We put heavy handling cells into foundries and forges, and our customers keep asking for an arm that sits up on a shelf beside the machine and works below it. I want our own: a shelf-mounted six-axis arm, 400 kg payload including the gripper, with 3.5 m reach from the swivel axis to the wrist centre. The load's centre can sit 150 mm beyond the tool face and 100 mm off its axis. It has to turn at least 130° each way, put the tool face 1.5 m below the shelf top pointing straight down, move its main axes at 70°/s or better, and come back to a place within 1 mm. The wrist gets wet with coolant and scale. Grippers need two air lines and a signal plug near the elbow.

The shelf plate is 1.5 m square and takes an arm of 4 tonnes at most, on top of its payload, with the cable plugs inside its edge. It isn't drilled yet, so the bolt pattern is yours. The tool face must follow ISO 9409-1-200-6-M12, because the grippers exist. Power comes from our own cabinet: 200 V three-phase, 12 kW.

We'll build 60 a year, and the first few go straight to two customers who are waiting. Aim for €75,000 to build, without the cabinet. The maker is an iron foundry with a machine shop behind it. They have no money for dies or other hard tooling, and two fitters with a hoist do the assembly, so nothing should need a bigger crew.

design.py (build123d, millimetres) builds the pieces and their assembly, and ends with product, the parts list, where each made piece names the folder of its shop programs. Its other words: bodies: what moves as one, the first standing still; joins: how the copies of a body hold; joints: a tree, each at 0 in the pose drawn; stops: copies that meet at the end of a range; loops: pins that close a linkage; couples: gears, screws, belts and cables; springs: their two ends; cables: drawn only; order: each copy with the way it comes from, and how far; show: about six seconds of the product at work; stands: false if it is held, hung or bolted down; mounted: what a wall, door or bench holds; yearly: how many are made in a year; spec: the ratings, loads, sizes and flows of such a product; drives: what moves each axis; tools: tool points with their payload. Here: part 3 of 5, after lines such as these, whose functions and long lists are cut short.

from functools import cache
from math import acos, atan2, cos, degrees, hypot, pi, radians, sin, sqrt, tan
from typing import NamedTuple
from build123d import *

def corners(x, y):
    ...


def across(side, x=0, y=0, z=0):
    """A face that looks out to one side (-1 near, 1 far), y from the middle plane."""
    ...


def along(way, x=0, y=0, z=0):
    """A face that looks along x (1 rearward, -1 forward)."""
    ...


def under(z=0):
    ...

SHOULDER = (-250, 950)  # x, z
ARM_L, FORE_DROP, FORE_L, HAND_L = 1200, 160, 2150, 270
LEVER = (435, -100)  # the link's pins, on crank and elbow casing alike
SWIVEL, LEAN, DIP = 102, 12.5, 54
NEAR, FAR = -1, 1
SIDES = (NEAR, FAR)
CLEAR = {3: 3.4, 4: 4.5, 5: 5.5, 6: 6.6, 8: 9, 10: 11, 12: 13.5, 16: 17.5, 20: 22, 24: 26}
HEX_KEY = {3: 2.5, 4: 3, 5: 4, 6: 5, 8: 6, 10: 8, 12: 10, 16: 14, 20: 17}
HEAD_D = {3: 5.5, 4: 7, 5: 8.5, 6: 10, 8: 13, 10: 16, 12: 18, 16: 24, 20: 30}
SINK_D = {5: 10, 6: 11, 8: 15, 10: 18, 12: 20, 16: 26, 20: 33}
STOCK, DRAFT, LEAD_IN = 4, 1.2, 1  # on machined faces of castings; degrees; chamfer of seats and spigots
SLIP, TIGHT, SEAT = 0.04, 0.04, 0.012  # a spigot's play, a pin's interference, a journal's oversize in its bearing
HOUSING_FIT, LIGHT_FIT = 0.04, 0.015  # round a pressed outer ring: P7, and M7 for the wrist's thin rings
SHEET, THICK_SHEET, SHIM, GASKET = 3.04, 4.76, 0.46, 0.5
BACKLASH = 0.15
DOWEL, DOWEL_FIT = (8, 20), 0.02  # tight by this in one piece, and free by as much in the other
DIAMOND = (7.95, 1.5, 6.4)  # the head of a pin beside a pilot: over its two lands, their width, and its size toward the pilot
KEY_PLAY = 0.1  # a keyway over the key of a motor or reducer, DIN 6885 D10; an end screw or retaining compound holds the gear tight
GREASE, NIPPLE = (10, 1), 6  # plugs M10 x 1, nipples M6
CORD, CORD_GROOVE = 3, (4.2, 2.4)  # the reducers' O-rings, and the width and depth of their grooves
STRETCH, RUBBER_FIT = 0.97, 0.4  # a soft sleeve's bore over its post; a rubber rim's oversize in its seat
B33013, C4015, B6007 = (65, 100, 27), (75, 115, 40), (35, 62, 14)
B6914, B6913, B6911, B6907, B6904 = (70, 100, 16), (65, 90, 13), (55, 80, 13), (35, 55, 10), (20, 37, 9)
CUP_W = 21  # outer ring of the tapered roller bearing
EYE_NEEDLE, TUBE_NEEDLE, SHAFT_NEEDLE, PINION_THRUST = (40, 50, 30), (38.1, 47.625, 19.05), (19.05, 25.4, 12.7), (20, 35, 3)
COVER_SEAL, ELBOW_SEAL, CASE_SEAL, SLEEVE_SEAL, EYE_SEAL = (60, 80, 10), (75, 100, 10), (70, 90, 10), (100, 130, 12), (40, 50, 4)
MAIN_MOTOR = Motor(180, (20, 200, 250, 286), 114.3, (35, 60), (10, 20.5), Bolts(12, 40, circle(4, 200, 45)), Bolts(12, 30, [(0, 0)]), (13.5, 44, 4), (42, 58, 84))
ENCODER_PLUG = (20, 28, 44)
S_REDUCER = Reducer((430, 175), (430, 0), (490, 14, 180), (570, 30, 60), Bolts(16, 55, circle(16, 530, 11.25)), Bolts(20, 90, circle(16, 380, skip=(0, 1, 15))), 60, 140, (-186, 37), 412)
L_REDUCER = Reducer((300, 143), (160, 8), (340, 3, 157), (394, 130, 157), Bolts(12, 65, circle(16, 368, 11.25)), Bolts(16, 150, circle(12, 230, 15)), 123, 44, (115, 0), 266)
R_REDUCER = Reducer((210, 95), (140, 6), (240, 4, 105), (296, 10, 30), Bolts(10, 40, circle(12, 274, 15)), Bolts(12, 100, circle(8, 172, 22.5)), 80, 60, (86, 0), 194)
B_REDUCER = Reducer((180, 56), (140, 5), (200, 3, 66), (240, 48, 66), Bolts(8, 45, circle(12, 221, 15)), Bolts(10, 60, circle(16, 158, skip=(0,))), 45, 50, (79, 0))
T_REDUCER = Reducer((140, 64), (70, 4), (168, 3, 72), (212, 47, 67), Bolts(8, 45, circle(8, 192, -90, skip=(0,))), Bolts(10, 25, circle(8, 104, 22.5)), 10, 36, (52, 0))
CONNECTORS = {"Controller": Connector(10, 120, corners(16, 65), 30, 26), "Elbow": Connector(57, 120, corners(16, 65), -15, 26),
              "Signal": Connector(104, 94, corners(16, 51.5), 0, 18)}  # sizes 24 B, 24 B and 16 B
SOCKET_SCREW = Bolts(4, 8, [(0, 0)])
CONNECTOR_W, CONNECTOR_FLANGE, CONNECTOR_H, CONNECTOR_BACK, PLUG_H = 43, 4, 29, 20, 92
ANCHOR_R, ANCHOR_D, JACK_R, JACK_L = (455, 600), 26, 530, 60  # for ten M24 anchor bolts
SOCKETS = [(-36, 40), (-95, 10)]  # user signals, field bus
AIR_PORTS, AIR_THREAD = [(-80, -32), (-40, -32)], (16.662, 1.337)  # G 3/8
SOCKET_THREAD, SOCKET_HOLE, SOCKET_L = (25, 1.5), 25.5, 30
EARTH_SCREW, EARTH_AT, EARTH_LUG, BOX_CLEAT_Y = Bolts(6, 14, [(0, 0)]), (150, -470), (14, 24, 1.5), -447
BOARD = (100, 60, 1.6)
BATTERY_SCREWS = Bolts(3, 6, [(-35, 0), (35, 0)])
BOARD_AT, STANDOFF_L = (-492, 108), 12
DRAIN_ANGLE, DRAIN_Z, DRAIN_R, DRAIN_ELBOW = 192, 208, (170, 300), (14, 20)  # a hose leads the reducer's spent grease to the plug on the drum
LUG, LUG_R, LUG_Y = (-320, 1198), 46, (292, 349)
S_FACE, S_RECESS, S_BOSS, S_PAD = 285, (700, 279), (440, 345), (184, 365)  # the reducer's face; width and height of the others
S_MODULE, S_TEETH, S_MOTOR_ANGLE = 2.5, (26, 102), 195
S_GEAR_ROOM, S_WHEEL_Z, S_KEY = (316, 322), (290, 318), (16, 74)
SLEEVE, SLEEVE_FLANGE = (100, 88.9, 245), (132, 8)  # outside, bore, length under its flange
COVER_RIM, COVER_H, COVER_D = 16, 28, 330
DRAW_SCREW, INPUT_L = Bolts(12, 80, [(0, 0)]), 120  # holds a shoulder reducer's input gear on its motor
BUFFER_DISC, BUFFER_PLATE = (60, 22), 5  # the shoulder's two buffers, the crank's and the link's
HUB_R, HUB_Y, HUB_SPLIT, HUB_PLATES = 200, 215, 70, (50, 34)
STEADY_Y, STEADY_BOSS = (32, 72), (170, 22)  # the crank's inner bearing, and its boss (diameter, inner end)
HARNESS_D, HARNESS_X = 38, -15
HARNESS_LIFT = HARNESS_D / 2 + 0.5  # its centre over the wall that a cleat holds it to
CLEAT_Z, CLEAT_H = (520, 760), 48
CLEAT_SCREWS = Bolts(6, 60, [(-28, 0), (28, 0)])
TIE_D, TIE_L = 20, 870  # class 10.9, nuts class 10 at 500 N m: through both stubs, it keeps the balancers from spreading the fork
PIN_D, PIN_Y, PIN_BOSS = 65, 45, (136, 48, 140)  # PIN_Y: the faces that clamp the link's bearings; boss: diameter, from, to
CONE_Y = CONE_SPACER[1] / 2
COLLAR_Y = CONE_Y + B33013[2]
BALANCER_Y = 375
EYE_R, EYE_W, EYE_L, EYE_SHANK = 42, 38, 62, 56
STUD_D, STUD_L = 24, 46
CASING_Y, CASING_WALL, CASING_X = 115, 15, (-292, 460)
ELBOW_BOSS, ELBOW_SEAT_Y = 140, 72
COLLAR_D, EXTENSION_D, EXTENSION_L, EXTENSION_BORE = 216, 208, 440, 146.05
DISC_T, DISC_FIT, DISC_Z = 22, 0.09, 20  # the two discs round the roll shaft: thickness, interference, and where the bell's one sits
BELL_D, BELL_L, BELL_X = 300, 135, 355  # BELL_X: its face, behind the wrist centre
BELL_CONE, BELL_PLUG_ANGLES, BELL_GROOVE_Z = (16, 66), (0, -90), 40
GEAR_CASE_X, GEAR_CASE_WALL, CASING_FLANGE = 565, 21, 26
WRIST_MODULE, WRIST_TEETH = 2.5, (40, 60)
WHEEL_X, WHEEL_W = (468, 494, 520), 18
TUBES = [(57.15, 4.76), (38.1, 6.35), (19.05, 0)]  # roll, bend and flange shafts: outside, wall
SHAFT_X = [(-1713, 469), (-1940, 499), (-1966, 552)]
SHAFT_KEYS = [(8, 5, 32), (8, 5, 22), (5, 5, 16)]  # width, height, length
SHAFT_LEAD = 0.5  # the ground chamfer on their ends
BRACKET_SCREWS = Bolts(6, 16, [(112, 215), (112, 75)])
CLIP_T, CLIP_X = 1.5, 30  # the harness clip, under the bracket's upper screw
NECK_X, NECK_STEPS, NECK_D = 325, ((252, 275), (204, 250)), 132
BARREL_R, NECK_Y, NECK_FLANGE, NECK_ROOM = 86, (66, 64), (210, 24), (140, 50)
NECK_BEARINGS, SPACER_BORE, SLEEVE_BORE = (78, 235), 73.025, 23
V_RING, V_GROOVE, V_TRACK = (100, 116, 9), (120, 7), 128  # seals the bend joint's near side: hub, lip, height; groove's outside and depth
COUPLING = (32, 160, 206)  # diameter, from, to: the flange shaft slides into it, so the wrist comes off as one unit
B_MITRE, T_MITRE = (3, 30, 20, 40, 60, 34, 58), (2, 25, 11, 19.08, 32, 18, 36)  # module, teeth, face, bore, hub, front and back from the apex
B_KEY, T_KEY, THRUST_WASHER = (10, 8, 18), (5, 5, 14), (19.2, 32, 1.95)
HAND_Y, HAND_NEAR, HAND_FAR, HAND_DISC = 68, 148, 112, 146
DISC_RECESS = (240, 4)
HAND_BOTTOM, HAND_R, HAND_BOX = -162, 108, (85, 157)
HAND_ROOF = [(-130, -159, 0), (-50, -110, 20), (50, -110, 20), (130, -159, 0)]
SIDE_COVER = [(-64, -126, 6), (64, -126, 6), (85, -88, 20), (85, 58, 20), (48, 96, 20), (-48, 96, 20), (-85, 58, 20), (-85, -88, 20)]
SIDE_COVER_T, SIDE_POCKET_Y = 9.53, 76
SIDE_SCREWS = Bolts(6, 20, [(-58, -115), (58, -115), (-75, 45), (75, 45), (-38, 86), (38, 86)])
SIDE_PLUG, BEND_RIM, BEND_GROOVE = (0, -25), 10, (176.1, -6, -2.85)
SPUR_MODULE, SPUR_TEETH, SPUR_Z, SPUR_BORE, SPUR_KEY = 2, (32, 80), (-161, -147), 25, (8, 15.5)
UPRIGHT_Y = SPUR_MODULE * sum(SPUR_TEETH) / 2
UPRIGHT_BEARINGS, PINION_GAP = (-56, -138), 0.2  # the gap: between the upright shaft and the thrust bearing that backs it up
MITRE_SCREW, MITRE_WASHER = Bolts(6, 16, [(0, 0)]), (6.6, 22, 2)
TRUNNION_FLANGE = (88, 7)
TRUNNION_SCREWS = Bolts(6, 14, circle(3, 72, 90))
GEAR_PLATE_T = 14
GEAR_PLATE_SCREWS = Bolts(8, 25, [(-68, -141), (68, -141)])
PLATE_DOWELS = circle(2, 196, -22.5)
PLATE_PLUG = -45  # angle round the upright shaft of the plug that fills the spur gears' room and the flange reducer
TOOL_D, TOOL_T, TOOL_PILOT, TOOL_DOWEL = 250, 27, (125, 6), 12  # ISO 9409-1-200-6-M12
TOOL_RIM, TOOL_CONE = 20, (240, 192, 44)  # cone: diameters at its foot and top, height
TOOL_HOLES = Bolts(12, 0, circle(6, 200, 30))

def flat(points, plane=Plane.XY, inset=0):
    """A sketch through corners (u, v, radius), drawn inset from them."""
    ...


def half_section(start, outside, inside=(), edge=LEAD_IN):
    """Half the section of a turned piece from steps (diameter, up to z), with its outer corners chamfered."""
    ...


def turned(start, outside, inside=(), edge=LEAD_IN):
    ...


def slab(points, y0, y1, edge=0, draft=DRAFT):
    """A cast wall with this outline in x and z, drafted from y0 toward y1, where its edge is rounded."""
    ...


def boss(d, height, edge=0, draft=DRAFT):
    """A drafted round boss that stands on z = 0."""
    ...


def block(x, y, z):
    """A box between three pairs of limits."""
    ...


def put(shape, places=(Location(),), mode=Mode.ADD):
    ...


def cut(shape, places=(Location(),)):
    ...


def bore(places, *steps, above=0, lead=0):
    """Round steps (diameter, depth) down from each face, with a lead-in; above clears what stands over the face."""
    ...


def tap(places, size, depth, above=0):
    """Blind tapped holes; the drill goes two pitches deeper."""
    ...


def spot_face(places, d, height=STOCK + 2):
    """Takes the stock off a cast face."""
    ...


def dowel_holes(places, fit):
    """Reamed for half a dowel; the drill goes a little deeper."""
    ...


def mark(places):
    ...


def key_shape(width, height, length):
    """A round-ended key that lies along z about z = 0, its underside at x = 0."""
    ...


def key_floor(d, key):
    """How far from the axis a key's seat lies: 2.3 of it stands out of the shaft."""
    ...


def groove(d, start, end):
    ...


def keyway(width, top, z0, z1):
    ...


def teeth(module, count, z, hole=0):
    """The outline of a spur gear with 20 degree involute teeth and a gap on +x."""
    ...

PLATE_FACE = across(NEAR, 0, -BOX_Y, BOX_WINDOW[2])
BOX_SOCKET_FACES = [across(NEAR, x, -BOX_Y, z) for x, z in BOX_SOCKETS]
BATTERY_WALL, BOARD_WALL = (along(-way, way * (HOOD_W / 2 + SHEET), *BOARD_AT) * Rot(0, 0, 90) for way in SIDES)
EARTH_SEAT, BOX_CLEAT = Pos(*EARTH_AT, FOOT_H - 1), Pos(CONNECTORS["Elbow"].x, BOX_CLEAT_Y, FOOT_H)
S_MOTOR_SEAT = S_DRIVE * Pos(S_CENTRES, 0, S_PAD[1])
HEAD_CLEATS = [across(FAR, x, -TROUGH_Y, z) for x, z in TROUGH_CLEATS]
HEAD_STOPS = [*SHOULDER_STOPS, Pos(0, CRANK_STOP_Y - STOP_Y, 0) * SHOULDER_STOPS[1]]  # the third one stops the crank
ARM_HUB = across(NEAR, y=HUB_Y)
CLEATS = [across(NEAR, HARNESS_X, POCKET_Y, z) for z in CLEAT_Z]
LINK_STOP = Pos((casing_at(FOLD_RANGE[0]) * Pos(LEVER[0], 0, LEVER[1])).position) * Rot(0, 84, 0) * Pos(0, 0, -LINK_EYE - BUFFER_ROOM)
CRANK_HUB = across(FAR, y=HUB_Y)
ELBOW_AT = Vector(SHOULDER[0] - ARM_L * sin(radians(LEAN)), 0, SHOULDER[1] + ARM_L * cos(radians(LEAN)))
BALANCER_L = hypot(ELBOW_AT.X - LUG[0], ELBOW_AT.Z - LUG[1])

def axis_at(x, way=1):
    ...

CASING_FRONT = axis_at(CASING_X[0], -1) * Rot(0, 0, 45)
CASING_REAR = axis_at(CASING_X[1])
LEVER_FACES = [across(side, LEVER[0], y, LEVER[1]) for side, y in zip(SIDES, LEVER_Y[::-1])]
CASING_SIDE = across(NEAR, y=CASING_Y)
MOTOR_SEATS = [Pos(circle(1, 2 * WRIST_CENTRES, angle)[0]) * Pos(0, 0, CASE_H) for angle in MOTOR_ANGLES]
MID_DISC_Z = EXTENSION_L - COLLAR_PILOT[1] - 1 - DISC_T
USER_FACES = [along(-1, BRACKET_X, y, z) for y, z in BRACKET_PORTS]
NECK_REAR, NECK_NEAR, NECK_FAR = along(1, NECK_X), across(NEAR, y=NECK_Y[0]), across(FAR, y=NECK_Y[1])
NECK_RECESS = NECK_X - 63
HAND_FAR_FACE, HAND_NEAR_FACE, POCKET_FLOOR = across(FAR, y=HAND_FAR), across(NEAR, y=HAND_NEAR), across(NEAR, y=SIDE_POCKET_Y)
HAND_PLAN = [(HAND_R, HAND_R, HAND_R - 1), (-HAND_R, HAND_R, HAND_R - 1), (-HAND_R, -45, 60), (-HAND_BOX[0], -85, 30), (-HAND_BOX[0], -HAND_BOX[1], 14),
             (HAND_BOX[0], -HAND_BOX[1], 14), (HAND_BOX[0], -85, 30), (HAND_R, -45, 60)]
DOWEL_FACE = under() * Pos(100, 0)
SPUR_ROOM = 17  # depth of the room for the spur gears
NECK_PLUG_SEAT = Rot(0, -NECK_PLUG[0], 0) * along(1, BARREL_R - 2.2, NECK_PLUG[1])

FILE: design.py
NECK_MARKS = [Pos(NECK_X - 12, 0, NECK_STEPS[0][0] / 2), Pos(0, NECK_Y[1] - 10, NECK_FLANGE[0] / 2)]
HAND_MARK, PLATE_MARK, TOOL_MARK = along(-1, -HAND_DISC - 0.7, HAND_Y + 12), across(FAR, 0, HAND_R, GEAR_PLATE_T / 2), across(FAR, 0, TOOL_D / 2, TOOL_RIM / 2)
HAND_SOLE, TRACK_FACE = Pos(0, 0, HAND_BOTTOM) * Rot(0, 180, 0), across(FAR, y=-HAND_Y)
UPRIGHT_MOUTH = Pos(0, -UPRIGHT_Y) * under(HAND_BOTTOM + SPUR_ROOM)
UPRIGHT_SEAT = UPRIGHT_BEARINGS[1] + B6007[2] - HAND_BOTTOM - SPUR_ROOM  # depth of the lower bearing's shoulder
THRUST_SEAT = Pos(0, -UPRIGHT_Y, GEAR_PLATE_T), (PINION_THRUST[1] + 0.5, HAND_BOTTOM - SPUR_Z[0] + PINION_THRUST[2] + PINION_GAP)
PLATE_PLUG_SEAT = Pos(0, -UPRIGHT_Y) * Rot(0, 0, PLATE_PLUG) * Pos(SPUR_MODULE * SPUR_TEETH[0] / 2, 0) * under()


@cache
def neck_casting():
    (outer, first), (inner, second) = NECK_STEPS
    stem = [(0, 30), (NECK_D / 2 - 6, 30), (NECK_D / 2, 130, 60), (NECK_D / 2, second - 7, 12), (inner / 2, second + 1, 5), (inner / 2, first - 4, 3),
            (outer / 2, first + 1, 4), (outer / 2, NECK_X + STOCK), (0, NECK_X + STOCK)]
    shoulder = NECK_Y[1] - NECK_FLANGE[1]
    barrel = [(0, -NECK_Y[0] - STOCK), (BARREL_R - 3, -NECK_Y[0] - STOCK), (BARREL_R, shoulder - 5, 6), (NECK_FLANGE[0] / 2, shoulder, 4),
              (NECK_FLANGE[0] / 2, NECK_Y[1] + STOCK), (0, NECK_Y[1] + STOCK)]
    with BuildPart() as casting:
        revolve(flat([(x, r, *blend) for r, x, *blend in stem]), Axis.X)
        revolve(flat(barrel), Axis.Y)
        bore([NECK_REAR], (R_REDUCER.spigot[0] - 2 * STOCK, NECK_X - NECK_RECESS), (B6911[1] - 2 * STOCK, NECK_X), above=STOCK)
        bore([NECK_FAR], (NECK_ROOM[0] - 2, NECK_Y[1] + NECK_ROOM[1]), (B6911[1] - 2 * STOCK, sum(NECK_Y) + STOCK), above=STOCK)
        put(turned(-B_REDUCER.spigot[1], [(NECK_ROOM[0] + 4, STOCK)], [(B_REDUCER.spigot[0] - 2 * STOCK, STOCK)], edge=0), [NECK_FAR])  # stock for the pilot
    return casting.part


def make_wrist_neck():
    with BuildPart() as neck:
        add(neck_casting())
        spot_face([NECK_REAR], NECK_STEPS[0][0] + 4)
        bore([NECK_REAR], (R_REDUCER.spigot[0], R_REDUCER.spigot[1] + 1), (B6911[1], NECK_X - NECK_BEARINGS[0]), lead=LEAD_IN)
        tap(R_REDUCER.output_screws.at(NECK_REAR), 12, 23)
        spot_face([NECK_FAR], NECK_FLANGE[0] + 4)
        bore([NECK_FAR], (B_REDUCER.spigot[0], B_REDUCER.spigot[1] + 1), lead=0.5)
        tap(B_REDUCER.output_screws.at(NECK_FAR), 10, 18)
        dowel_holes([NECK_REAR * Pos(R_REDUCER.dowel), NECK_FAR * Pos(B_REDUCER.dowel)], DOWEL_FIT)
        spot_face([NECK_NEAR], 2 * BARREL_R + 4)
        bore([NECK_NEAR], (B6911[1] - LIGHT_FIT, B6911[2]), lead=LEAD_IN)
        cut(turned(-V_GROOVE[1], [(V_GROOVE[0], 1)], [(V_RING[0], 1)], 0), [NECK_NEAR])
        bore([NECK_PLUG_SEAT], (GREASE[0], 12), (GREASE[0] - GREASE[1], 18), above=1)
        mark(NECK_MARKS)
    return neck.part


SLEEVE_X = (B_MITRE[5] + 4, NECK_BEARINGS[1] + B6911[2] + 2)
SLEEVE_SOCKET = SHAFT_X[1][0] + FORE_L - 2
B_KEY_AT = Pos(key_floor(B_MITRE[3], B_KEY), 0, B_MITRE[6] - B_KEY[2] / 2 - 1)


def make_bend_sleeve():
    """Carries the bend drive's mitre gear; z is the distance from the wrist centre."""
    first, second = NECK_BEARINGS
    with BuildPart() as sleeve:
        revolve(half_section(SLEEVE_X[0], [(B_MITRE[3] + SEAT, B_MITRE[6]), (50, first), (B6911[0] + SEAT, first + B6911[2]), (61, second), (B6911[0] + SEAT, SLEEVE_X[1])],
                             [(SHAFT_NEEDLE[1] - SEAT, SLEEVE_X[0] + SHAFT_NEEDLE[2] + 1), (SLEEVE_BORE, COUPLING[1] - 2), (COUPLING[0] + 1, SLEEVE_SOCKET),
                              (TUBES[1][0] + 0.08, SLEEVE_X[1])], 0.5), Axis.Z)
        cut(key_shape(*B_KEY), [B_KEY_AT])
        keyway(SHAFT_KEYS[1][0], TUBES[1][0] / 2 + 2.5, SLEEVE_SOCKET, SLEEVE_X[1])
    return sleeve.part


def make_neck_spacer():
    length = NECK_X - R_REDUCER.spigot[1] - NECK_BEARINGS[1] - B6911[2]
    return turned(0, [(B6911[1] - 0.1, length)], [(SPACER_BORE, length)], 0.5)


def side_pocket():
    """The room under the side cover, round the upright shaft's boss."""
    with BuildSketch() as plan:
        add(flat([(x, z, 14) for x, z, _ in SIDE_COVER], inset=19))
        add(flat([(-40, -46, 8), (40, -46, 8), (40, -130), (-40, -130)]), mode=Mode.SUBTRACT)
    return plan.sketch


@cache
def hand_casting():
    web = [(-84, HAND_BOTTOM + 12), (84, HAND_BOTTOM + 12), (126, -85, 30), (126, -40), (-126, -40), (-126, -85, 30)]
    cheek = [(x, HAND_BOTTOM + 10 if z < 0 else z, 0 if z < 0 else r) for x, z, r in SIDE_COVER[2:]]
    with BuildPart() as casting:
        extrude(flat(HAND_PLAN, Plane.XY.offset(HAND_BOTTOM - STOCK)), 70)
        extrude(flat([(-130, -200), *HAND_ROOF, (130, -200)], Plane.XZ), 200, both=True, mode=Mode.INTERSECT)
        cut(block((-200, 200), (-200, -HAND_NEAR - STOCK), (SIDE_COVER[0][1], 0)))
        extrude(flat(cheek, Plane.XZ.offset(HAND_Y)), HAND_NEAR + STOCK - HAND_Y)
        put(boss(2 * HAND_DISC + 2, HAND_FAR + STOCK - HAND_Y), [across(FAR, y=HAND_Y)])
        add(slab(web, HAND_Y, HAND_FAR - 6, 5))
        bore([across(NEAR, y=-HAND_Y)], DISC_RECESS)
        put(boss(V_TRACK - 4, STOCK - 1), [TRACK_FACE])
        extrude(Plane.XZ.offset(SIDE_POCKET_Y + STOCK) * side_pocket(), 100, dir=(0, -1, 0), mode=Mode.SUBTRACT)
        bore([HAND_FAR_FACE], (B_REDUCER.body[0] - 2 * STOCK, HAND_FAR - HAND_Y), above=STOCK)
        bore([under(HAND_BOTTOM)], (SPUR_MODULE * (SPUR_TEETH[1] + 2) + 8, SPUR_ROOM), above=STOCK)
        bore([Pos(0, -UPRIGHT_Y) * under(HAND_BOTTOM)], (SPUR_MODULE * (SPUR_TEETH[0] + 2) + 7, SPUR_ROOM), (B6907[1] - 2 * STOCK, 130), above=STOCK)
    return casting.part


def make_bend_housing():
    with BuildPart() as housing:
        add(hand_casting())
        spot_face([HAND_FAR_FACE], 2 * HAND_DISC + 6)
        bore([HAND_FAR_FACE], (B_REDUCER.body[0], HAND_FAR - HAND_Y), lead=LEAD_IN)
        tap(B_REDUCER.case_screws.at(HAND_FAR_FACE), 8, 20)
        cut(block((-200, 200), (-200, -HAND_NEAR), (SIDE_COVER[0][1] - 2, 200)))
        tap(SIDE_SCREWS.at(HAND_NEAR_FACE), 6, 13)
        spot_face([under(HAND_BOTTOM)], 400)
        bore([UPRIGHT_MOUTH], (B6007[1] - LIGHT_FIT, UPRIGHT_SEAT), (B6907[1] + 0.02, 108), lead=LEAD_IN)  # the upper bearing floats
        tap(T_REDUCER.case_screws.at(HAND_SOLE) + GEAR_PLATE_SCREWS.at(HAND_SOLE), 8, 13)
        dowel_holes([Pos(p) * under(HAND_BOTTOM) for p in PLATE_DOWELS], -DOWEL_FIT)
        spot_face([TRACK_FACE], V_TRACK)
        mark([HAND_MARK])
        spot_face([POCKET_FLOOR], TRUNNION_FLANGE[0] + 2)
        bore([POCKET_FLOOR], (B6911[0], SIDE_POCKET_Y - HAND_Y))
        bore(TRUNNION_SCREWS.at(POCKET_FLOOR), (6, SIDE_POCKET_Y - HAND_Y))
    return housing.part


def make_side_cover():
    with BuildPart() as cover:
        extrude(flat(SIDE_COVER), SIDE_COVER_T)
        bore(SIDE_SCREWS.at(Pos(0, 0, SIDE_COVER_T)), (CLEAR[6], SIDE_COVER_T))
        bore([Pos(*SIDE_PLUG, SIDE_COVER_T)], (GREASE[0], SIDE_COVER_T))
    return cover.part


def make_side_gasket():
    with BuildPart() as gasket:
        extrude(flat(SIDE_COVER), GASKET)
        extrude(side_pocket(), GASKET, mode=Mode.SUBTRACT)
        bore(SIDE_SCREWS.at(Pos(0, 0, GASKET)), (CLEAR[6], GASKET))
    return gasket.part


def make_bend_cover():
    spigot = B_REDUCER.carrier[0]
    with BuildPart() as cover:
        revolve(half_section(-8, [(spigot - SLIP, 0), (B_REDUCER.flange[0], BEND_RIM), (198, 18)]), Axis.Z)
        groove(*BEND_GROOVE)
        bore(B_REDUCER.case_screws.at(Pos(0, 0, BEND_RIM)), (CLEAR[8], BEND_RIM))
        bore([Pos(0, 0, 18)], (GREASE[0], 12), (GREASE[0] - GREASE[1], 26))
    return cover.part


CROSS_Z = (T_MITRE[6], UPRIGHT_Y - T_MITRE[6])  # the backs of the cross shaft's two mitre gears

def make_trunnion():
    """Carries the hand's near side and the cross shaft; z is the distance from the wrist centre."""
    top = SIDE_POCKET_Y + TRUNNION_FLANGE[1]
    with BuildPart() as trunnion:
        revolve(half_section(CROSS_Z[0], [(44, NECK_Y[0] - B6911[2] - 4), (B6911[0] - 0.01, SIDE_POCKET_Y), (TRUNNION_FLANGE[0], top)],
                             [(B6904[1] - LIGHT_FIT, CROSS_Z[0] + B6904[2]), (33, CROSS_Z[1] - B6904[2]), (B6904[1] - LIGHT_FIT, top)], 0.5), Axis.Z)
        bore(TRUNNION_SCREWS.at(Pos(0, 0, top)), (CLEAR[6], TRUNNION_FLANGE[1]))
    return trunnion.part


T_KEY_Z = T_MITRE[6] - T_KEY[2] / 2 - 2
T_KEY_X = key_floor(TUBES[2][0], T_KEY)
CROSS_KEYS = [Pos(T_KEY_X, 0, z) for z in (T_KEY_Z, UPRIGHT_Y - T_KEY_Z)]
UPRIGHT_KEY = Pos(T_KEY_X, 0, T_KEY_Z)
CROSS_END = UPRIGHT_Y - T_MITRE[5] + 0.1  # a washer seats here, and leaves the outer gear 0.1 of end play
SPINDLE_L = SHAFT_X[2][0] + FORE_L - 2 - T_MITRE[5]
SPINDLE_KEYS = [Pos(T_KEY_X, 0, z) for z in (T_KEY_Z - T_MITRE[5], SPINDLE_L - T_KEY[2] / 2 - 3)]


def make_mitre_spindle():
    """Carries the flange drive's first mitre gear, between two thrust washers on the bend sleeve; z = 0 is the gear's front."""
    with BuildPart() as spindle:
        add(turned(0, [(TUBES[2][0], SPINDLE_L)], edge=SHAFT_LEAD))
        cut(key_shape(*T_KEY), SPINDLE_KEYS)
    return spindle.part


def make_spindle_coupling():
    d, start, end = COUPLING
    with BuildPart() as coupling:
        add(turned(start, [(d, end)], [(TUBES[2][0] + 0.06, end)]))
        keyway(T_KEY[0], TUBES[2][0] / 2 + 2.5, start, end)
    return coupling.part


def make_cross_shaft():
    with BuildPart() as shaft:
        revolve(half_section(T_MITRE[5], [(TUBES[2][0], CROSS_Z[0]), (B6904[0] + SEAT, CROSS_Z[1]), (TUBES[2][0], CROSS_END)], edge=0.5), Axis.Z)
        cut(key_shape(*T_KEY), CROSS_KEYS)
        tap([Pos(0, 0, CROSS_END)], MITRE_SCREW.size, 17)
    return shaft.part


def make_upright_shaft():
    """z runs down from the bend axis; its pinion is cut on it, and lies between the lower bearing and a thrust bearing in the gear plate."""
    first, second = (-z for z in UPRIGHT_BEARINGS)
    with BuildPart() as shaft:
        revolve(half_section(T_MITRE[5], [(TUBES[2][0], T_MITRE[6]), (30, first - B6907[2]), (B6907[0] + SEAT, second), (41, -SPUR_Z[1]), (50, -SPUR_Z[0])], edge=0.5), Axis.Z)
        extrude(teeth(SPUR_MODULE, SPUR_TEETH[0], -SPUR_Z[1]), SPUR_Z[1] - SPUR_Z[0], dir=(0, 0, 1))
        cut(key_shape(*T_KEY), [UPRIGHT_KEY])
    return shaft.part


def make_spur_wheel():
    width = SPUR_Z[1] - SPUR_Z[0]
    with BuildPart() as wheel:
        extrude(teeth(SPUR_MODULE, SPUR_TEETH[1], 0), width)
        bore([under()], (SPUR_BORE, width), lead=0.5)
        keyway(SPUR_KEY[0] + KEY_PLAY, SPUR_KEY[1] + 0.3, 0, width)
    return wheel.part


def make_gear_plate():
    """Closes the spur gears' room and carries the flange reducer, with liquid gasket on both faces; z = 0 is its underside."""
    top = Pos(0, 0, GEAR_PLATE_T)
    with BuildPart() as plate:
        extrude(flat(HAND_PLAN), GEAR_PLATE_T)
        bore([under()], (T_REDUCER.body[0], T_REDUCER.body[2] - T_REDUCER.flange[2] + 1), (50, GEAR_PLATE_T), lead=0.5)
        bore(T_REDUCER.case_screws.at(top) + GEAR_PLATE_SCREWS.at(top), (CLEAR[8], GEAR_PLATE_T))
        bore([top * Pos(p) for p in PLATE_DOWELS], (DOWEL[0] + DOWEL_FIT, GEAR_PLATE_T))
        bore([THRUST_SEAT[0]], THRUST_SEAT[1])
        bore([PLATE_PLUG_SEAT], (GREASE[0], 12), (GREASE[0] - GREASE[1], GEAR_PLATE_T))
        mark([PLATE_MARK])
    return plate.part


def make_tool_flange():
    """z = 0 is the tool's face."""
    seat, skirt, (foot, top, height) = TOOL_T - T_REDUCER.grip, T_REDUCER.body[0] / 2 + 2, TOOL_CONE
    with BuildPart() as flange:
        rim = [(TOOL_PILOT[0] / 2 + 1, 0), (TOOL_D / 2 - 2, 0), (TOOL_D / 2, 2), (TOOL_D / 2, TOOL_RIM - 0.5), (TOOL_D / 2 - 0.5, TOOL_RIM),
               (foot / 2, TOOL_RIM), (foot / 2, TOOL_T), (top / 2, height), (skirt + 1, height), (skirt, height - 1), (skirt, TOOL_T),
               (T_REDUCER.spigot[0] / 2 + 0.5, TOOL_T), (T_REDUCER.spigot[0] / 2, TOOL_T - 0.5), (T_REDUCER.spigot[0] / 2, TOOL_PILOT[1]),
               (TOOL_PILOT[0] / 2, TOOL_PILOT[1]), (TOOL_PILOT[0] / 2, 1)]
        revolve(flat(rim, Plane.XZ), Axis.Z)
        bore(T_REDUCER.output_screws.at(under(TOOL_PILOT[1])), (SINK_D[10], seat - TOOL_PILOT[1]), (CLEAR[10], TOOL_T))
        tap(TOOL_HOLES.at(under()), 12, 15)
        bore([DOWEL_FACE], (TOOL_DOWEL, 14))
        bore([Pos(*T_REDUCER.dowel, TOOL_T)], (DOWEL[0] + DOWEL_FIT, TOOL_T))
        mark([TOOL_MARK])
    return flange.part


# ---- Bought parts
@cache
def screw_shape(size, length):
    with BuildPart() as cap_screw:
        revolve(half_section(-length, [(size, 0), (HEAD_D[size], size)], edge=0.6), Axis.Z)
        with BuildSketch(Plane.XY.offset(size)):
            RegularPolygon(HEX_KEY[size] / 2, 6, major_radius=False)
        extrude(amount=-0.55 * size, mode=Mode.SUBTRACT)
    return cap_screw.part


def screw(bolts):
    return screw_shape(bolts.size, bolts.length)


def ring(inside, outside, width):
    return turned(0, [(outside, width)], [(inside, width)], 0)


def bonded_needle(inside, outside, width):
    """A drawn cup bearing that is bonded inside a drive tube."""
    return ring(inside + 0.03, outside - 0.03, width)


def make_jack_screw():
    with BuildPart() as bolt:
        revolve(half_section(-JACK_L, [(20, 0)], edge=0.6), Axis.Z)
        with BuildSketch():
            RegularPolygon(15, 6, major_radius=False)
        extrude(amount=12.5)
    return bolt.part


def make_lock_nut():
    with BuildPart() as nut:
        with BuildSketch():
            RegularPolygon(15, 6, major_radius=False)
            Circle(10, mode=Mode.SUBTRACT)
        extrude(amount=18)
    return nut.part


def make_dowel():
    return turned(0, [DOWEL], edge=0.8)


def make_diamond_pin():
    """Its upper half is pressed in; its head bears only on two lands, at +y and -y, so it clocks a piece that a pilot centres."""
    (d, length), (head, land, width) = DOWEL, DIAMOND
    with BuildPart() as pin:
        add(make_dowel())
        cut(turned(-1, [(d + 2, length / 2)], [(head, length / 2)], 0))
        for way in SIDES:
            relief = [(way * land / 2, -head / 2), (way * width / 2, 0), (way * land / 2, head / 2), (way * d, head / 2), (way * d, -head / 2)]
            extrude(flat(relief), length / 2, mode=Mode.SUBTRACT)
    return pin.part


def circlip(clip):
    """As it lies in its groove, with its gap toward +x; one for a bore has room there to close until it enters."""
    seat, (reach, hole), shift = clip.groove[0] / 2, clip.lug, clip.back / 4
    way = 1 if clip.groove[0] < clip.d else -1
    gap, lug = 2 * hole + pi * max(clip.groove[0] - clip.d, 0), 2.5 * hole
    eye_r, eye_y = seat + way * reach / 2, (gap + lug) / 2

    def band(width, offset=0):
        circles = Face(Wire.make_circle(seat)), Pos(offset) * Face(Wire.make_circle(seat + way * width))
        inside, outside = circles[::way]
        return outside - inside

    with BuildPart() as spring_ring:
        with BuildSketch():
            add(band(reach))
            with Locations((seat, 0)):
                Rectangle(seat, gap + 2 * lug, mode=Mode.INTERSECT)
            add(band(clip.back - shift, -way * shift))
            with Locations((seat, 0)):
                Rectangle(seat, gap, mode=Mode.SUBTRACT)
            with Locations(*[(sqrt(eye_r ** 2 - eye_y ** 2), side * eye_y) for side in SIDES]):
                Circle(hole / 2, mode=Mode.SUBTRACT)
        extrude(amount=clip.thickness)
    return spring_ring.part


def make_nipple():
    with BuildPart() as nipple:
        revolve(half_section(-5.5, [(NIPPLE, 3), (4.5, 5.5), (6.5, 9.5)], edge=0.8), Axis.Z)
        with BuildSketch():
            RegularPolygon(3.5, 6, major_radius=False)
        extrude(amount=3)
    return nipple.part


DRAIN_OUTLET = along(1, DRAIN_ELBOW[1], 0, DRAIN_ELBOW[1] - DRAIN_ELBOW[0] / 2)


def make_drain_elbow():
    d, height = DRAIN_ELBOW
    with BuildPart() as elbow:
        revolve(half_section(-8, [(GREASE[0], 0), (d, height)], edge=0.5), Axis.Z)
        put(turned(-height, [(d - 2, 0)], edge=0.5), [DRAIN_OUTLET])
        bore([under(-8)], (6, height + 4))
        bore([DRAIN_OUTLET], (6, height))
    return elbow.part


def make_earth_lug():
    width, length, thickness = EARTH_LUG
    with BuildPart() as lug:
        with BuildSketch():
            Circle(width / 2)
            Rectangle(length, 9, align=(Align.MAX, Align.CENTER))
            Circle(3.2, mode=Mode.SUBTRACT)
        extrude(amount=thickness)
        add(block((-length, 12 - length), (-4.5, 4.5), (0, 9)))
    return lug.part


def make_stud():
    return turned(-STUD_L, [(STUD_D, 0)], edge=0.6)


def make_tie_rod():
    return turned(-TIE_L, [(TIE_D, 0)], edge=0.6)


def make_grease_plug():
    with BuildPart() as plug:
        revolve(half_section(-8, [(GREASE[0], 0), (14, 3)], edge=0.5), Axis.Z)
        with BuildSketch(Plane.XY.offset(3)):
            RegularPolygon(2.5, 6, major_radius=False)
        extrude(amount=-5, mode=Mode.SUBTRACT)
    return plug.part


def make_eyebolt():
    with BuildPart() as bolt:
        revolve(half_section(-36, [(24, 0), (50, 12)]), Axis.Z)
        add(Solid.make_torus(35, 10, Plane.XZ).moved(Pos(0, 0, 47)))
    return bolt.part


def o_ring(inside, cord):
    with BuildPart() as seal:
        Torus((inside + cord) / 2, cord / 2)
    return seal.part


def lip_seal(inside, outside, width):
    a, b = inside / 2, outside / 2
    with BuildPart() as seal:
        revolve(flat([(a + 2, 0), (b, 0), (b, width), (b - 2, width), (b - 2, 2.5), (a + 4, 2.5), (a + 4, width - 1), (a, width - 1), (a, width - 4)], Plane.XZ), Axis.Z)
    return seal.part


def make_eye_seal():
    """Its lip is drawn free, a millimetre under the journal."""
    inside, outside, width = EYE_SEAL
    return turned(0, [(outside + RUBBER_FIT / 2, width)], [(inside + 3, width - 2), (inside - 1, width)], 0)


def end_cap(d, width):
    return turned(0, [(d + RUBBER_FIT, width)], [(0, 3), (d - 6, width)], 0.5)


def make_v_ring():
    a, b, height = V_RING[0] / 2, V_RING[1] / 2, V_RING[2]
    with BuildPart() as seal:
        revolve(flat([(STRETCH * a, 0), (a + 6, 0), (a + 6, 4.5), (a + 2.5, 5.5), (b, height - 1), (b - 1, height), (STRETCH * a, 6.5)], Plane.XZ), Axis.Z)
    return seal.part


def ball_ring(sizes, outer):
    """One ring of a sealed bearing; its balls or rollers are drawn as a band on the inner ring."""
    inside, outside, width = sizes
    shoulder, band, play = inside + 0.3 * (outside - inside), inside + 0.8 * (outside - inside), 0.02
    if outer:
        shield = shoulder + 0.35 * (outside - inside)
        return turned(0, [(outside, width)], [(shield, width / 4 - play), (band + 2 * play, 3 * width / 4 + play), (shield, width)], 0.5)
    return turned(0, [(shoulder, width / 4), (band, 3 * width / 4), (shoulder, width)], [(inside, width)], 0.5)


def taper_ring(outer):
    """Cup, or cone with its rollers, of the tapered roller bearing; the cup's back lies on z = 0."""
    inside, outside, width = B33013
    small, slope = 40.5, 0.25
    if outer:
        section = [(small + 0.02, 0), (outside / 2 - 1, 0), (outside / 2, 1), (outside / 2, CUP_W), (small + 0.02 + slope * CUP_W, CUP_W)]
    else:
        section = [(inside / 2, 1), (inside / 2 + 1, 0), (small, 0), (small + slope * (width - 4), width - 4), (small, width - 4), (small, width), (inside / 2 + 1, width), (inside / 2, width - 1)]
    with BuildPart() as race:
        revolve(flat(section, Plane.XZ), Axis.Z)
    return race.part


def fluted(motor, inset, z):
    """The square section of a motor, with a flute at each corner for the driver."""
    half, flute = motor.square / 2 - inset, motor.screws.points[0][0] - HEAD_D[motor.screws.size] / 2 - 3
    quarter = [(half, flute, 5), (flute, flute, 9), (flute, half, 5)]
    return flat([(*(Rot(0, 0, 90 * k) * Pos(x, y)).position,)[:2] + (r,) for k in range(4) for x, y, r in quarter], Plane.XY.offset(z))


def power_socket(motor):
    return along(1, motor.square / 2 + 6, 0, motor.lengths[1] - 34)


def encoder_socket(motor):
    return along(1, 0.42 * motor.square + 10, 0, sum(motor.lengths[2:]) / 2)


def motor_frame(motor):
    """Flange, stator and end shield of a servo motor; its shaft points to -z and its sockets to +x."""
    flange, frame = motor.lengths[:2]
    journal = motor.shaft[0] + 8.06
    with BuildPart() as stator:
        with BuildSketch():
            RectangleRounded(motor.square, motor.square, 12)
        extrude(amount=flange)
        extrude(fluted(motor, 1, flange), frame - flange)
        add(turned(-3, [(motor.pilot - SLIP, 0)], edge=0.5))
        put(turned(-12, [(motor.plug[1], 0), (motor.plug[0], 12)], edge=0), [power_socket(motor)])
        cut(turned(-3, [(journal, flange), (motor.square / 2 + 1, frame - 15), (journal, frame)], edge=0))
        bore(motor.screws.at(Pos(0, 0, flange)), (CLEAR[motor.screws.size], flange))
    return stator.part


def motor_rotor(motor):
    (d, length), (flange, frame, brake, end) = motor.shaft, motor.lengths
    with BuildPart() as rotor:
        revolve(half_section(-length, [(d, -8), (d + 8, flange + 0.1), (motor.square / 2, frame - 15.1), (d + 8, frame + 8),
                                       (0.6 * motor.square, frame + 16), (16, end - 20)], edge=0), Axis.Z)
        add(block((0, motor.key[1]), (-motor.key[0] / 2, motor.key[0] / 2), (4 - length, -14)))
        tap([under(-length)], motor.end_screw.size, 28)
    return rotor.part


def motor_brake(motor):
    frame, brake = motor.lengths[1:3]
    with BuildPart() as housing:
        extrude(fluted(motor, 3, frame), brake - frame)
        fillet(housing.edges().group_by(Axis.Z)[-1], 4)
        cut(turned(frame, [(0.6 * motor.square + 6, frame + 16.3), (18, brake)], edge=0))
    return housing.part


def motor_encoder(motor):
    brake, end = motor.lengths[2:]
    with BuildPart() as cover:
        put(boss(0.84 * motor.square, end - brake, 10), [Pos(0, 0, brake)])
        put(turned(-16, [(ENCODER_PLUG[1], 0), (ENCODER_PLUG[0], 12)], edge=0), [encoder_socket(motor)])
        cut(turned(brake, [(18, end - 18)], edge=0))
    return cover.part


def plug_outlet(size):
    return along(1, size[1] + 8, 0, size[2])


def angle_plug(size):
    """A keyed right-angle plug with its coupling nut; the lead leaves along +x."""
    thread, d, height = size
    with BuildPart() as plug:
        revolve(half_section(0, [(d, 20), (d - 6, height + d / 2 - 2)], [(thread, 13), (0, height + d / 2 - 2)]), Axis.Z)
        put(turned(-d - 8, [(d - 10, -14), (d - 6, 0)]), [plug_outlet(size)])
    return plug.part


def races(unit, play):
    """The carrier's diameter in steps, with its two main bearings drawn as bands."""
    d, length = unit.carrier
    return [step for start in (0.15, 0.6) for step in ((d - 0.1 + 2 * play, round(start * length) - play), (d + 12 + 2 * play, round((start + 0.15) * length) + play))]


def reducer_case(unit):
    (d, start, end), flange = unit.body, unit.flange
    outside = [(d - 2 * SLIP, flange[1]), (flange[0], flange[2])] + [(d - 2 * SLIP, end)] * (end > flange[2])
    with BuildPart() as case:
        revolve(half_section(start, outside, races(unit, 0.05) + [(unit.carrier[0], end)]), Axis.Z)
        bore(unit.case_screws.at(Pos(0, 0, flange[2])), (CLEAR[unit.case_screws.size], flange[2] - flange[1]))
    return case.part


def make_roll_case():
    d = R_REDUCER.body[0]
    with BuildPart() as case:
        add(reducer_case(R_REDUCER))
        groove(d - 2 * CORD_GROOVE[1], BELL_GROOVE_Z - CORD_GROOVE[0] / 2, BELL_GROOVE_Z + CORD_GROOVE[0] / 2)
    return case.part


S_DRAIN = Rot(0, 0, -DRAIN_ANGLE) * Pos(DRAIN_R[0], 0, S_REDUCER.body[2] + 6)


def make_swivel_case():
    """The hollow reducer is closed below, where a lip seal runs on the cable sleeve and a port drains its grease.
    Before the seal goes in, an anvil reaches the input through its bore and backs it while the wheel is pressed on."""
    end, (_, outside, width) = S_REDUCER.body[2], SLEEVE_SEAL
    with BuildPart() as case:
        add(reducer_case(S_REDUCER))
        add(turned(end - width - 2, [(outside + 8, end - 4), (S_REDUCER.carrier[0] + 10, end)], [(outside - 4, end - width), (outside, end)], 0))
        put(turned(-7, [(24, 0)]), [S_DRAIN])
        bore([S_DRAIN], (GREASE[0], 10))
    return case.part


INPUT_BAND = (20, 32)  # the input shaft's bearing
T_VENT = under(-T_REDUCER.spigot[1])  # the flange reducer's grease outlet, reached through the tool flange's bore


def reducer_carrier(unit, tapped=False):
    (d, length), screws = unit.carrier, unit.output_screws
    inside = [(unit.input_d + 0.1, INPUT_BAND[0] - 0.05), (unit.input_d + 12.1, INPUT_BAND[1] + 0.05), (unit.input_d + 0.1, length)]
    spigot = [(unit.spigot[0] - SLIP, 0)] * bool(unit.spigot[1])
    with BuildPart() as carrier:
        revolve(half_section(-unit.spigot[1], spigot + races(unit, 0) + [(d - 0.1, length)], inside, 0), Axis.Z)
        if tapped:
            tap(screws.at(under()), screws.size, screws.length - unit.grip + 4)
        else:
            bore(screws.at(Pos(0, 0, length)), (SINK_D[screws.size], length - unit.grip), (CLEAR[screws.size], length))
        dowel_holes([Pos(unit.dowel) * under()], DOWEL_FIT if unit is S_REDUCER else -DOWEL_FIT)  # the swivel's pin is tight in the head
        if unit.o_ring:
            hub, (width, depth) = unit.o_ring + 0.2, CORD_GROOVE  # the ring is stretched onto the groove's inner wall
            cut(turned(-1, [(hub + 2 * width, depth)], [(hub, depth)], 0))
        if unit is T_REDUCER:  # its centre is closed toward the tool
            add(turned(-unit.spigot[1], [(unit.input_d + 2, 8)], edge=0))
            bore([T_VENT], (GREASE[0], 10), (GREASE[0] - GREASE[1], 14))
        if unit is L_REDUCER:
            bore([Pos(0, 0, length)], (COVER_SEAL[0] + 2, 28))
    return carrier.part


def reducer_input(unit, start, before, after, inside=(), key=None, edge=0):
    """The input shaft: its steps before and after the bearing band, and its key (width, top, from, to)."""
    d = unit.input_d
    with BuildPart() as shaft:
        revolve(half_section(start, [*before, (d, INPUT_BAND[0]), (d + 12, INPUT_BAND[1]), *after], inside, edge), Axis.Z)
        if key:
            add(block((key[1] - 8, key[1]), (-key[0] / 2, key[0] / 2), key[2:]))
    return shaft.part


def make_swivel_input():
    d, (shoulder, top) = S_REDUCER.input_d, (S_FACE - z for z in S_WHEEL_Z)
    return reducer_input(S_REDUCER, top, [(d + 0.03, shoulder), (d + 12, -1)], [(d, 160)], [(SLEEVE[0] + 8, 160)], (*S_KEY, top + 2, shoulder - 2))


def make_shoulder_input():
    """The input gear that comes with a shoulder reducer; z = 0 is the motor's flange face."""
    d, length = MAIN_MOTOR.shaft
    with BuildPart() as gear:
        revolve(half_section(-INPUT_L, [(L_REDUCER.input_d, -length - 6), (COVER_SEAL[0], -9)], [(CLEAR[12], -length), (d, -9)]), Axis.Z)
        keyway(MAIN_MOTOR.key[0], MAIN_MOTOR.key[1] + 0.3, -length, -9)
    return gear.part


def make_roll_input():
    socket = SHAFT_X[0][0] + FORE_L - NECK_X - 1
    with BuildPart() as hub:
        add(reducer_input(R_REDUCER, 5, [], [(R_REDUCER.input_d, 100), (CASE_SEAL[0], socket + 40)], [(46, socket), (TUBES[0][0] + 0.06, socket + 40)], edge=1.5))
        keyway(SHAFT_KEYS[0][0], TUBES[0][0] / 2 + 2.5, socket, socket + 40)
    return hub.part


def make_bend_input():
    front, back = (z - NECK_Y[1] for z in B_MITRE[5:])
    return reducer_input(B_REDUCER, front + 2, [(B_MITRE[3] + SEAT, back)], [(B_REDUCER.input_d, 54)], key=(B_KEY[0], B_MITRE[3] / 2 + 2.3, front + 4, back - 2))


def make_flange_input():
    """Nothing can back its end in the reducer, so its keyed wheel slides on with retaining compound."""
    low, high = (z + HAND_L - TOOL_T for z in SPUR_Z)
    return reducer_input(T_REDUCER, 10, [], [(T_REDUCER.input_d, low), (SPUR_BORE - 0.02, high)], key=(*SPUR_KEY, low + 1, high - 1))


def mitre_gear(sizes, key_width):
    """A catalogue mitre gear with its apex at the origin and a tooth gap on +x."""
    module, count, face, inside, hub, front, back = sizes
    r = module * count / 2
    cone = r * sqrt(2)

    def flank(height):
        roll = acos(min(cone * cos(radians(20)) / (cone + height), 1))
        turn = (pi * module / 4 + BACKLASH) / cone + tan(roll) - roll - tan(radians(20)) + radians(20)
        return (cone + height) / (cone - height), turn * sqrt(2)

    side = [flank(k * module) for k in (-1.25, -0.5, 0.25, 1)]
    step = 2 * pi / count
    outline = [(slope * cos(a + k * step), slope * sin(a + k * step)) for k in range(count) for slope, a in side + [(s, step - a) for s, a in side[::-1]]]
    toe, heel = (cone - face) * sqrt(2), r + 1.7 * module
    blank = [(inside / 2, front), (toe - front, front), (0.62 * toe, 0.38 * toe), (1.24 * r, 0.76 * r), (2 * r - heel, heel), (hub / 2, heel), (hub / 2, back),
             (inside / 2 + 0.3, back), (inside / 2, back - 0.3)]
    with BuildPart() as gear:
        base = [Vector(x, y, 1) * (back + 1) for x, y in outline]
        flanks = [Face(Wire.make_polygon([a * 0.1, a, b, b * 0.1])) for a, b in zip(base, base[1:] + base[:1])]
        add(Solid(Shell(flanks + [Face(Wire.make_polygon([a * k for a in base])) for k in (0.1, 1)])).fix())
        revolve(flat(blank, Plane.XZ), Axis.Z, mode=Mode.INTERSECT)
        keyway(key_width, inside / 2 + 2.5, front - 1, back)
    return gear.part


def make_buffer_disc():
    """A urethane buffer on a bonded steel plate, with a deep seat for its screw."""
    return turned(0, [BUFFER_DISC], [(CLEAR[8], BUFFER_PLATE), (SINK_D[8], BUFFER_DISC[1])], 3)


def buffer_sleeve(size, post):
    return turned(0, [size], [(STRETCH * post[0], size[1])], 2)


def make_cleat():
    reach = CLEAT_SCREWS.points[1][0] + 10
    with BuildPart() as cleat:
        extrude(flat([(x, y, 4) for x, y in corners(reach, 15)]), CLEAT_H)
        with BuildSketch(Plane.XZ):
            SlotCenterToCenter(2 * HARNESS_LIFT, HARNESS_D, rotation=90)
        extrude(amount=15, both=True, mode=Mode.SUBTRACT)
        bore(CLEAT_SCREWS.at(Pos(0, 0, CLEAT_H)), (CLEAR[6], CLEAT_H))
    return cleat.part


def make_clip():
    r = HARNESS_LIFT
    with BuildPart() as clip:
        with BuildSketch(Plane.XZ):
            with Locations((CLIP_X, r + CLIP_T)):
                Circle(r + CLIP_T)
                Circle(r, mode=Mode.SUBTRACT)
            with Locations((-9, 0)):
                Rectangle(CLIP_X + 7, CLIP_T, align=Align.MIN)
        extrude(amount=8, both=True)
        bore([Pos(0, 0, CLIP_T)], (CLEAR[6], CLIP_T))
    return clip.part


def make_socket():
    """A keyed round socket that a ring nut holds in a panel."""
    thread = SOCKET_THREAD[0]
    return turned(-14, [(thread, 0), (34, 6), (28, SOCKET_L - 12), (thread, SOCKET_L)], [(0, SOCKET_L - 14), (19, SOCKET_L)], 0.5)


def contact_insert(connector, play):
    """The insert that stands out of a socket, with its coding rib."""
    half = CONNECTOR_W / 2 - 8 + play
    with BuildPart() as insert:
        extrude(flat([(x, y, 3) for x, y in corners(half, connector.length / 2 - 9 + play)]), 12 + play)
        add(block((0, half + 4), (connector.code - 3 - play, connector.code + 3 + play), (0, 12 + play)))
    return insert.part


def panel_socket(connector):
    def plate(width, length, z=0):
        return flat([(x, y, 4) for x, y in corners(width / 2, length / 2)], Plane.XY.offset(z))
    with BuildPart() as socket:
        extrude(plate(CONNECTOR_W, connector.length + 20), CONNECTOR_FLANGE)
        extrude(plate(CONNECTOR_W, connector.length - 2), CONNECTOR_H)
        extrude(plate(CONNECTOR_W - 10, connector.length - 15), -CONNECTOR_BACK)
        put(contact_insert(connector, 0), [Pos(0, 0, CONNECTOR_H)])
        bore([Pos(*p, CONNECTOR_FLANGE) for p in connector.holes], (CLEAR[SOCKET_SCREW.size], CONNECTOR_FLANGE))
    return socket.part


def hood_plug(connector):
    with BuildPart() as plug:
        extrude(flat([(x, y, 5) for x, y in corners(CONNECTOR_W / 2, connector.length / 2 - 1)]), PLUG_H - 22)
        chamfer(plug.edges().group_by(Axis.Z)[-1], 3)
        add(turned(PLUG_H - 24, [(connector.cable + 10, PLUG_H)], edge=2))
        cut(contact_insert(connector, 0.2))
    return plug.part


def make_dust_cap():
    return turned(0, [(38, 20)], [(SOCKET_THREAD[0], 13), (0, 20)], 2)


def make_air_port():
    with BuildPart() as port:
        revolve(half_section(-14, [(SOCKET_THREAD[0], 0)], edge=0.5), Axis.Z)
        with BuildSketch():
            RegularPolygon(15, 6, major_radius=False)
        extrude(amount=14)
        bore([Pos(0, 0, 14)], (AIR_THREAD[0], 12), (10, 28))
    return port.part


def make_battery():
    reach = BATTERY_SCREWS.points[1][0] + 5
    with BuildPart() as pack:
        extrude(flat([(x, y, 4) for x, y in corners(reach, 24)]), BOARD[2])
        extrude(flat([(x, y, 3) for x, y in corners(28, 23)]), 17)
        bore(BATTERY_SCREWS.at(Pos(0, 0, BOARD[2])), (CLEAR[3], BOARD[2]))
    return pack.part


ON_BASE = Rot(0, 0, 90 - SWIVEL)
ON_ARM = Pos(SHOULDER[0], 0, SHOULDER[1]) * Rot(0, -LEAN, 0)
ON_CRANK = Pos(ON_ARM.position) * Rot(0, -DIP, 0)
ON_LINK = Pos((ON_CRANK * Pos(LEVER[0], 0, LEVER[1])).position) * Rot(0, -LEAN, 0)
ON_FORE = Pos(ELBOW_AT) * Rot(0, -DIP, 0)
ON_NECK = ON_FORE * Pos(-FORE_L, 0, FORE_DROP)
ON_HAND = Pos(ON_NECK.position)
ON_BARRELS = [Pos(0, side * BALANCER_Y) * Pos(ELBOW_AT) * Rot(0, degrees(atan2(ELBOW_AT.X - LUG[0], ELBOW_AT.Z - LUG[1])), 0) for side in SIDES]
FLIP = Rot(180, 0, 0)


def on(frame, places):
    return [frame * place for place in places]


def then(places, step):
    return [place * step for place in places]


def up(z):
    return Pos(0, 0, z)


def pointing(place, way=(0, 0, 1)):
    return (place * Pos(way)).position - place.position


def meshed(gear, count, mate, mate_count):
    """The mate, turned about its own axis until its teeth stand in the gear's gaps."""
    def bearing(a, b):
        x, y, _ = (a.inverse() * b * up(10)).position
        return degrees(atan2(y, x))
    sense = -1 if pointing(gear).dot(pointing(mate)) < -0.5 else 1
    return mate * Rot(0, 0, bearing(mate, gear) + sense * bearing(gear, mate) * count / mate_count + 180 / mate_count)


S_WHEEL = up(S_WHEEL_Z[0])
S_ROTOR = meshed(S_WHEEL, S_TEETH[1], S_MOTOR_SEAT, S_TEETH[0])
SHOULDER_UNITS = [across(side, SHOULDER[0], HUB_Y, SHOULDER[1]) for side in SIDES]
COVERS = then(SHOULDER_UNITS, up(L_REDUCER.flange[2]))
SHOULDER_MOTORS = [cover * up(COVER_H) * Rot(0, 0, 90 * side) for cover, side in zip(COVERS, SIDES)]
MAIN_MOTORS = [S_MOTOR_SEAT * Rot(0, 0, -90), *SHOULDER_MOTORS]
GEAR_CASE = ON_FORE * CASING_REAR
WRIST_MOTORS = [GEAR_CASE * seat * Rot(0, 0, 90) for seat in MOTOR_SEATS]
WHEELS, NECK_AXIS = ON_FORE * axis_at(0), ON_NECK * along(1)
WRIST_ROTORS = [meshed(WHEELS, WRIST_TEETH[1], motor, WRIST_TEETH[0]) for motor in WRIST_MOTORS]
SHAFTS = [WHEELS * up(front) for front, _ in SHAFT_X]
R_UNIT, B_UNIT, T_UNIT = ON_NECK * NECK_REAR, ON_HAND * NECK_FAR, ON_HAND * up(TOOL_T - HAND_L)
B_INPUT = meshed(NECK_AXIS, B_MITRE[1], ON_NECK * across(FAR), B_MITRE[1])
CROSS = meshed(NECK_AXIS, T_MITRE[1], ON_NECK * across(NEAR), T_MITRE[1])
OUTER_MITRE = CROSS * up(UPRIGHT_Y) * FLIP
UPRIGHT = meshed(OUTER_MITRE, T_MITRE[1], ON_HAND * Pos(0, -UPRIGHT_Y) * FLIP, T_MITRE[1])
SPUR = meshed(UPRIGHT, SPUR_TEETH[0], ON_HAND * up(SPUR_Z[0]), SPUR_TEETH[1])
EXTENSION = ON_FORE * CASING_FRONT
COLLAR = EXTENSION * up(EXTENSION_L)
BELL = WHEELS * up(BELL_X + BELL_L - FORE_L) * FLIP
PLATE = ON_BASE * PLATE_FACE
PLATE_PORTS = [PLATE * Pos(x, y, THICK_SHEET) for x, y in SOCKETS + AIR_PORTS]
SHEET_PORTS = on(ON_BASE, BOX_SOCKET_FACES) + on(ON_FORE, USER_FACES)
CONNECTOR_SEATS = {name: PLATE * Pos(connector.x, 0, THICK_SHEET) for name, connector in CONNECTORS.items()}
BOARD_SEAT, BATTERY_SEAT = (ON_BASE * wall * up(STANDOFF_L) for wall in (BOARD_WALL, BATTERY_WALL))
EYE_ENDS = [across(side, y=BALANCER_Y + EYE_W / 2 + 0.5) for side in SIDES]
ANCHOR_ENDS, STUB_ENDS = on(Pos(LUG[0], 0, LUG[1]), EYE_ENDS), on(ON_ARM * up(ARM_L), EYE_ENDS)
PIN_CAPS = [ON_CRANK * across(NEAR, LEVER[0], PIN_Y, LEVER[1]), ON_FORE * LEVER_FACES[1]]
ELBOW_BEARINGS = [ON_FORE * across(side, y=ELBOW_SEAT_Y) for side in SIDES]
LINK_EYES = [ON_LINK * across(side, z=z) for z in (0, ARM_L) for side in SIDES]
LINK_BEARINGS, SEAL_COLLARS = then(LINK_EYES, up(CONE_Y)), then(LINK_EYES, up(COLLAR_Y))

STEADY_BEARING = ON_ARM * across(FAR, y=STEADY_Y[0])
HUBS = {"arm": [ON_ARM * ARM_HUB], "crank": [ON_CRANK * CRANK_HUB]}
STOP_SEATS = {"head": HEAD_STOPS, "arm": [ON_ARM * LINK_STOP]}
CLEAT_SEATS = {"arm": on(ON_ARM, CLEATS), "head": HEAD_CLEATS, "base": [ON_BASE * BOX_CLEAT]}
BRACKET_SEATS = BRACKET_SCREWS.at(ON_FORE * CASING_SIDE * up(SHEET))
SHAFT_DISCS = [EXTENSION * up(MID_DISC_Z), BELL * up(DISC_Z)]
MID_BEARING, BELL_SEAL = then(SHAFT_DISCS, up(DISC_T - B6913[2]))
WHEEL_BEARINGS = [WHEELS * up(x) for x in (CASING_X[1] - B6914[2], WHEEL_X[0] + WHEEL_W - B6911[2], WHEEL_X[1] + WHEEL_W - B6907[2], GEAR_CASE_X - GEAR_CASE_WALL)]
SLEEVE_BEARINGS = [NECK_AXIS * up(z) for z in NECK_BEARINGS]
SPINDLE = NECK_AXIS * up(T_MITRE[5])
TRUNNION = ON_HAND * across(NEAR)
TRUNNION_BEARING = TRUNNION * up(NECK_Y[0] - B6911[2])
CROSS_BEARINGS = [TRUNNION * up(z) for z in (CROSS_Z[0], CROSS_Z[1] - B6904[2])]
UPRIGHT_SEATS = [ON_HAND * Pos(0, -UPRIGHT_Y, z) for z in UPRIGHT_BEARINGS]
BEND_COVER, SIDE_FACE, GEAR_PLATE = B_UNIT * up(B_REDUCER.flange[2]), ON_HAND * HAND_NEAR_FACE, ON_HAND * up(HAND_BOTTOM - GEAR_PLATE_T)
EYE_TURNS = (15, -40)  # where the two eyebolts come tight
CORD_SEAT = up(CORD_GROOVE[1] / 2)


def both(kind, *steps):
    """The same copies in each balancer."""
    return {f"{side} {kind}": on(frame, steps) for side, frame in zip(("near", "far"), ON_BARRELS)}


def each_eye(*steps):
    return both("barrel", *on(Rot(90, 0, 0), steps)) | both("rod", *on(up(-BALANCER_L) * Rot(-90, 0, 0), steps))


def over(seats, step):
    return {body: then(faces, step) for body, faces in seats.items()}


def dowel_at(point):
    return Pos(*point, -DOWEL[1] / 2)


def diamond_at(point, pilot=(0, 0)):
    """With its lands across the way to the pilot, or to the round dowel."""
    return dowel_at(point) * Rot(0, 0, degrees(atan2(point[1] - pilot[1], point[0] - pilot[0])))
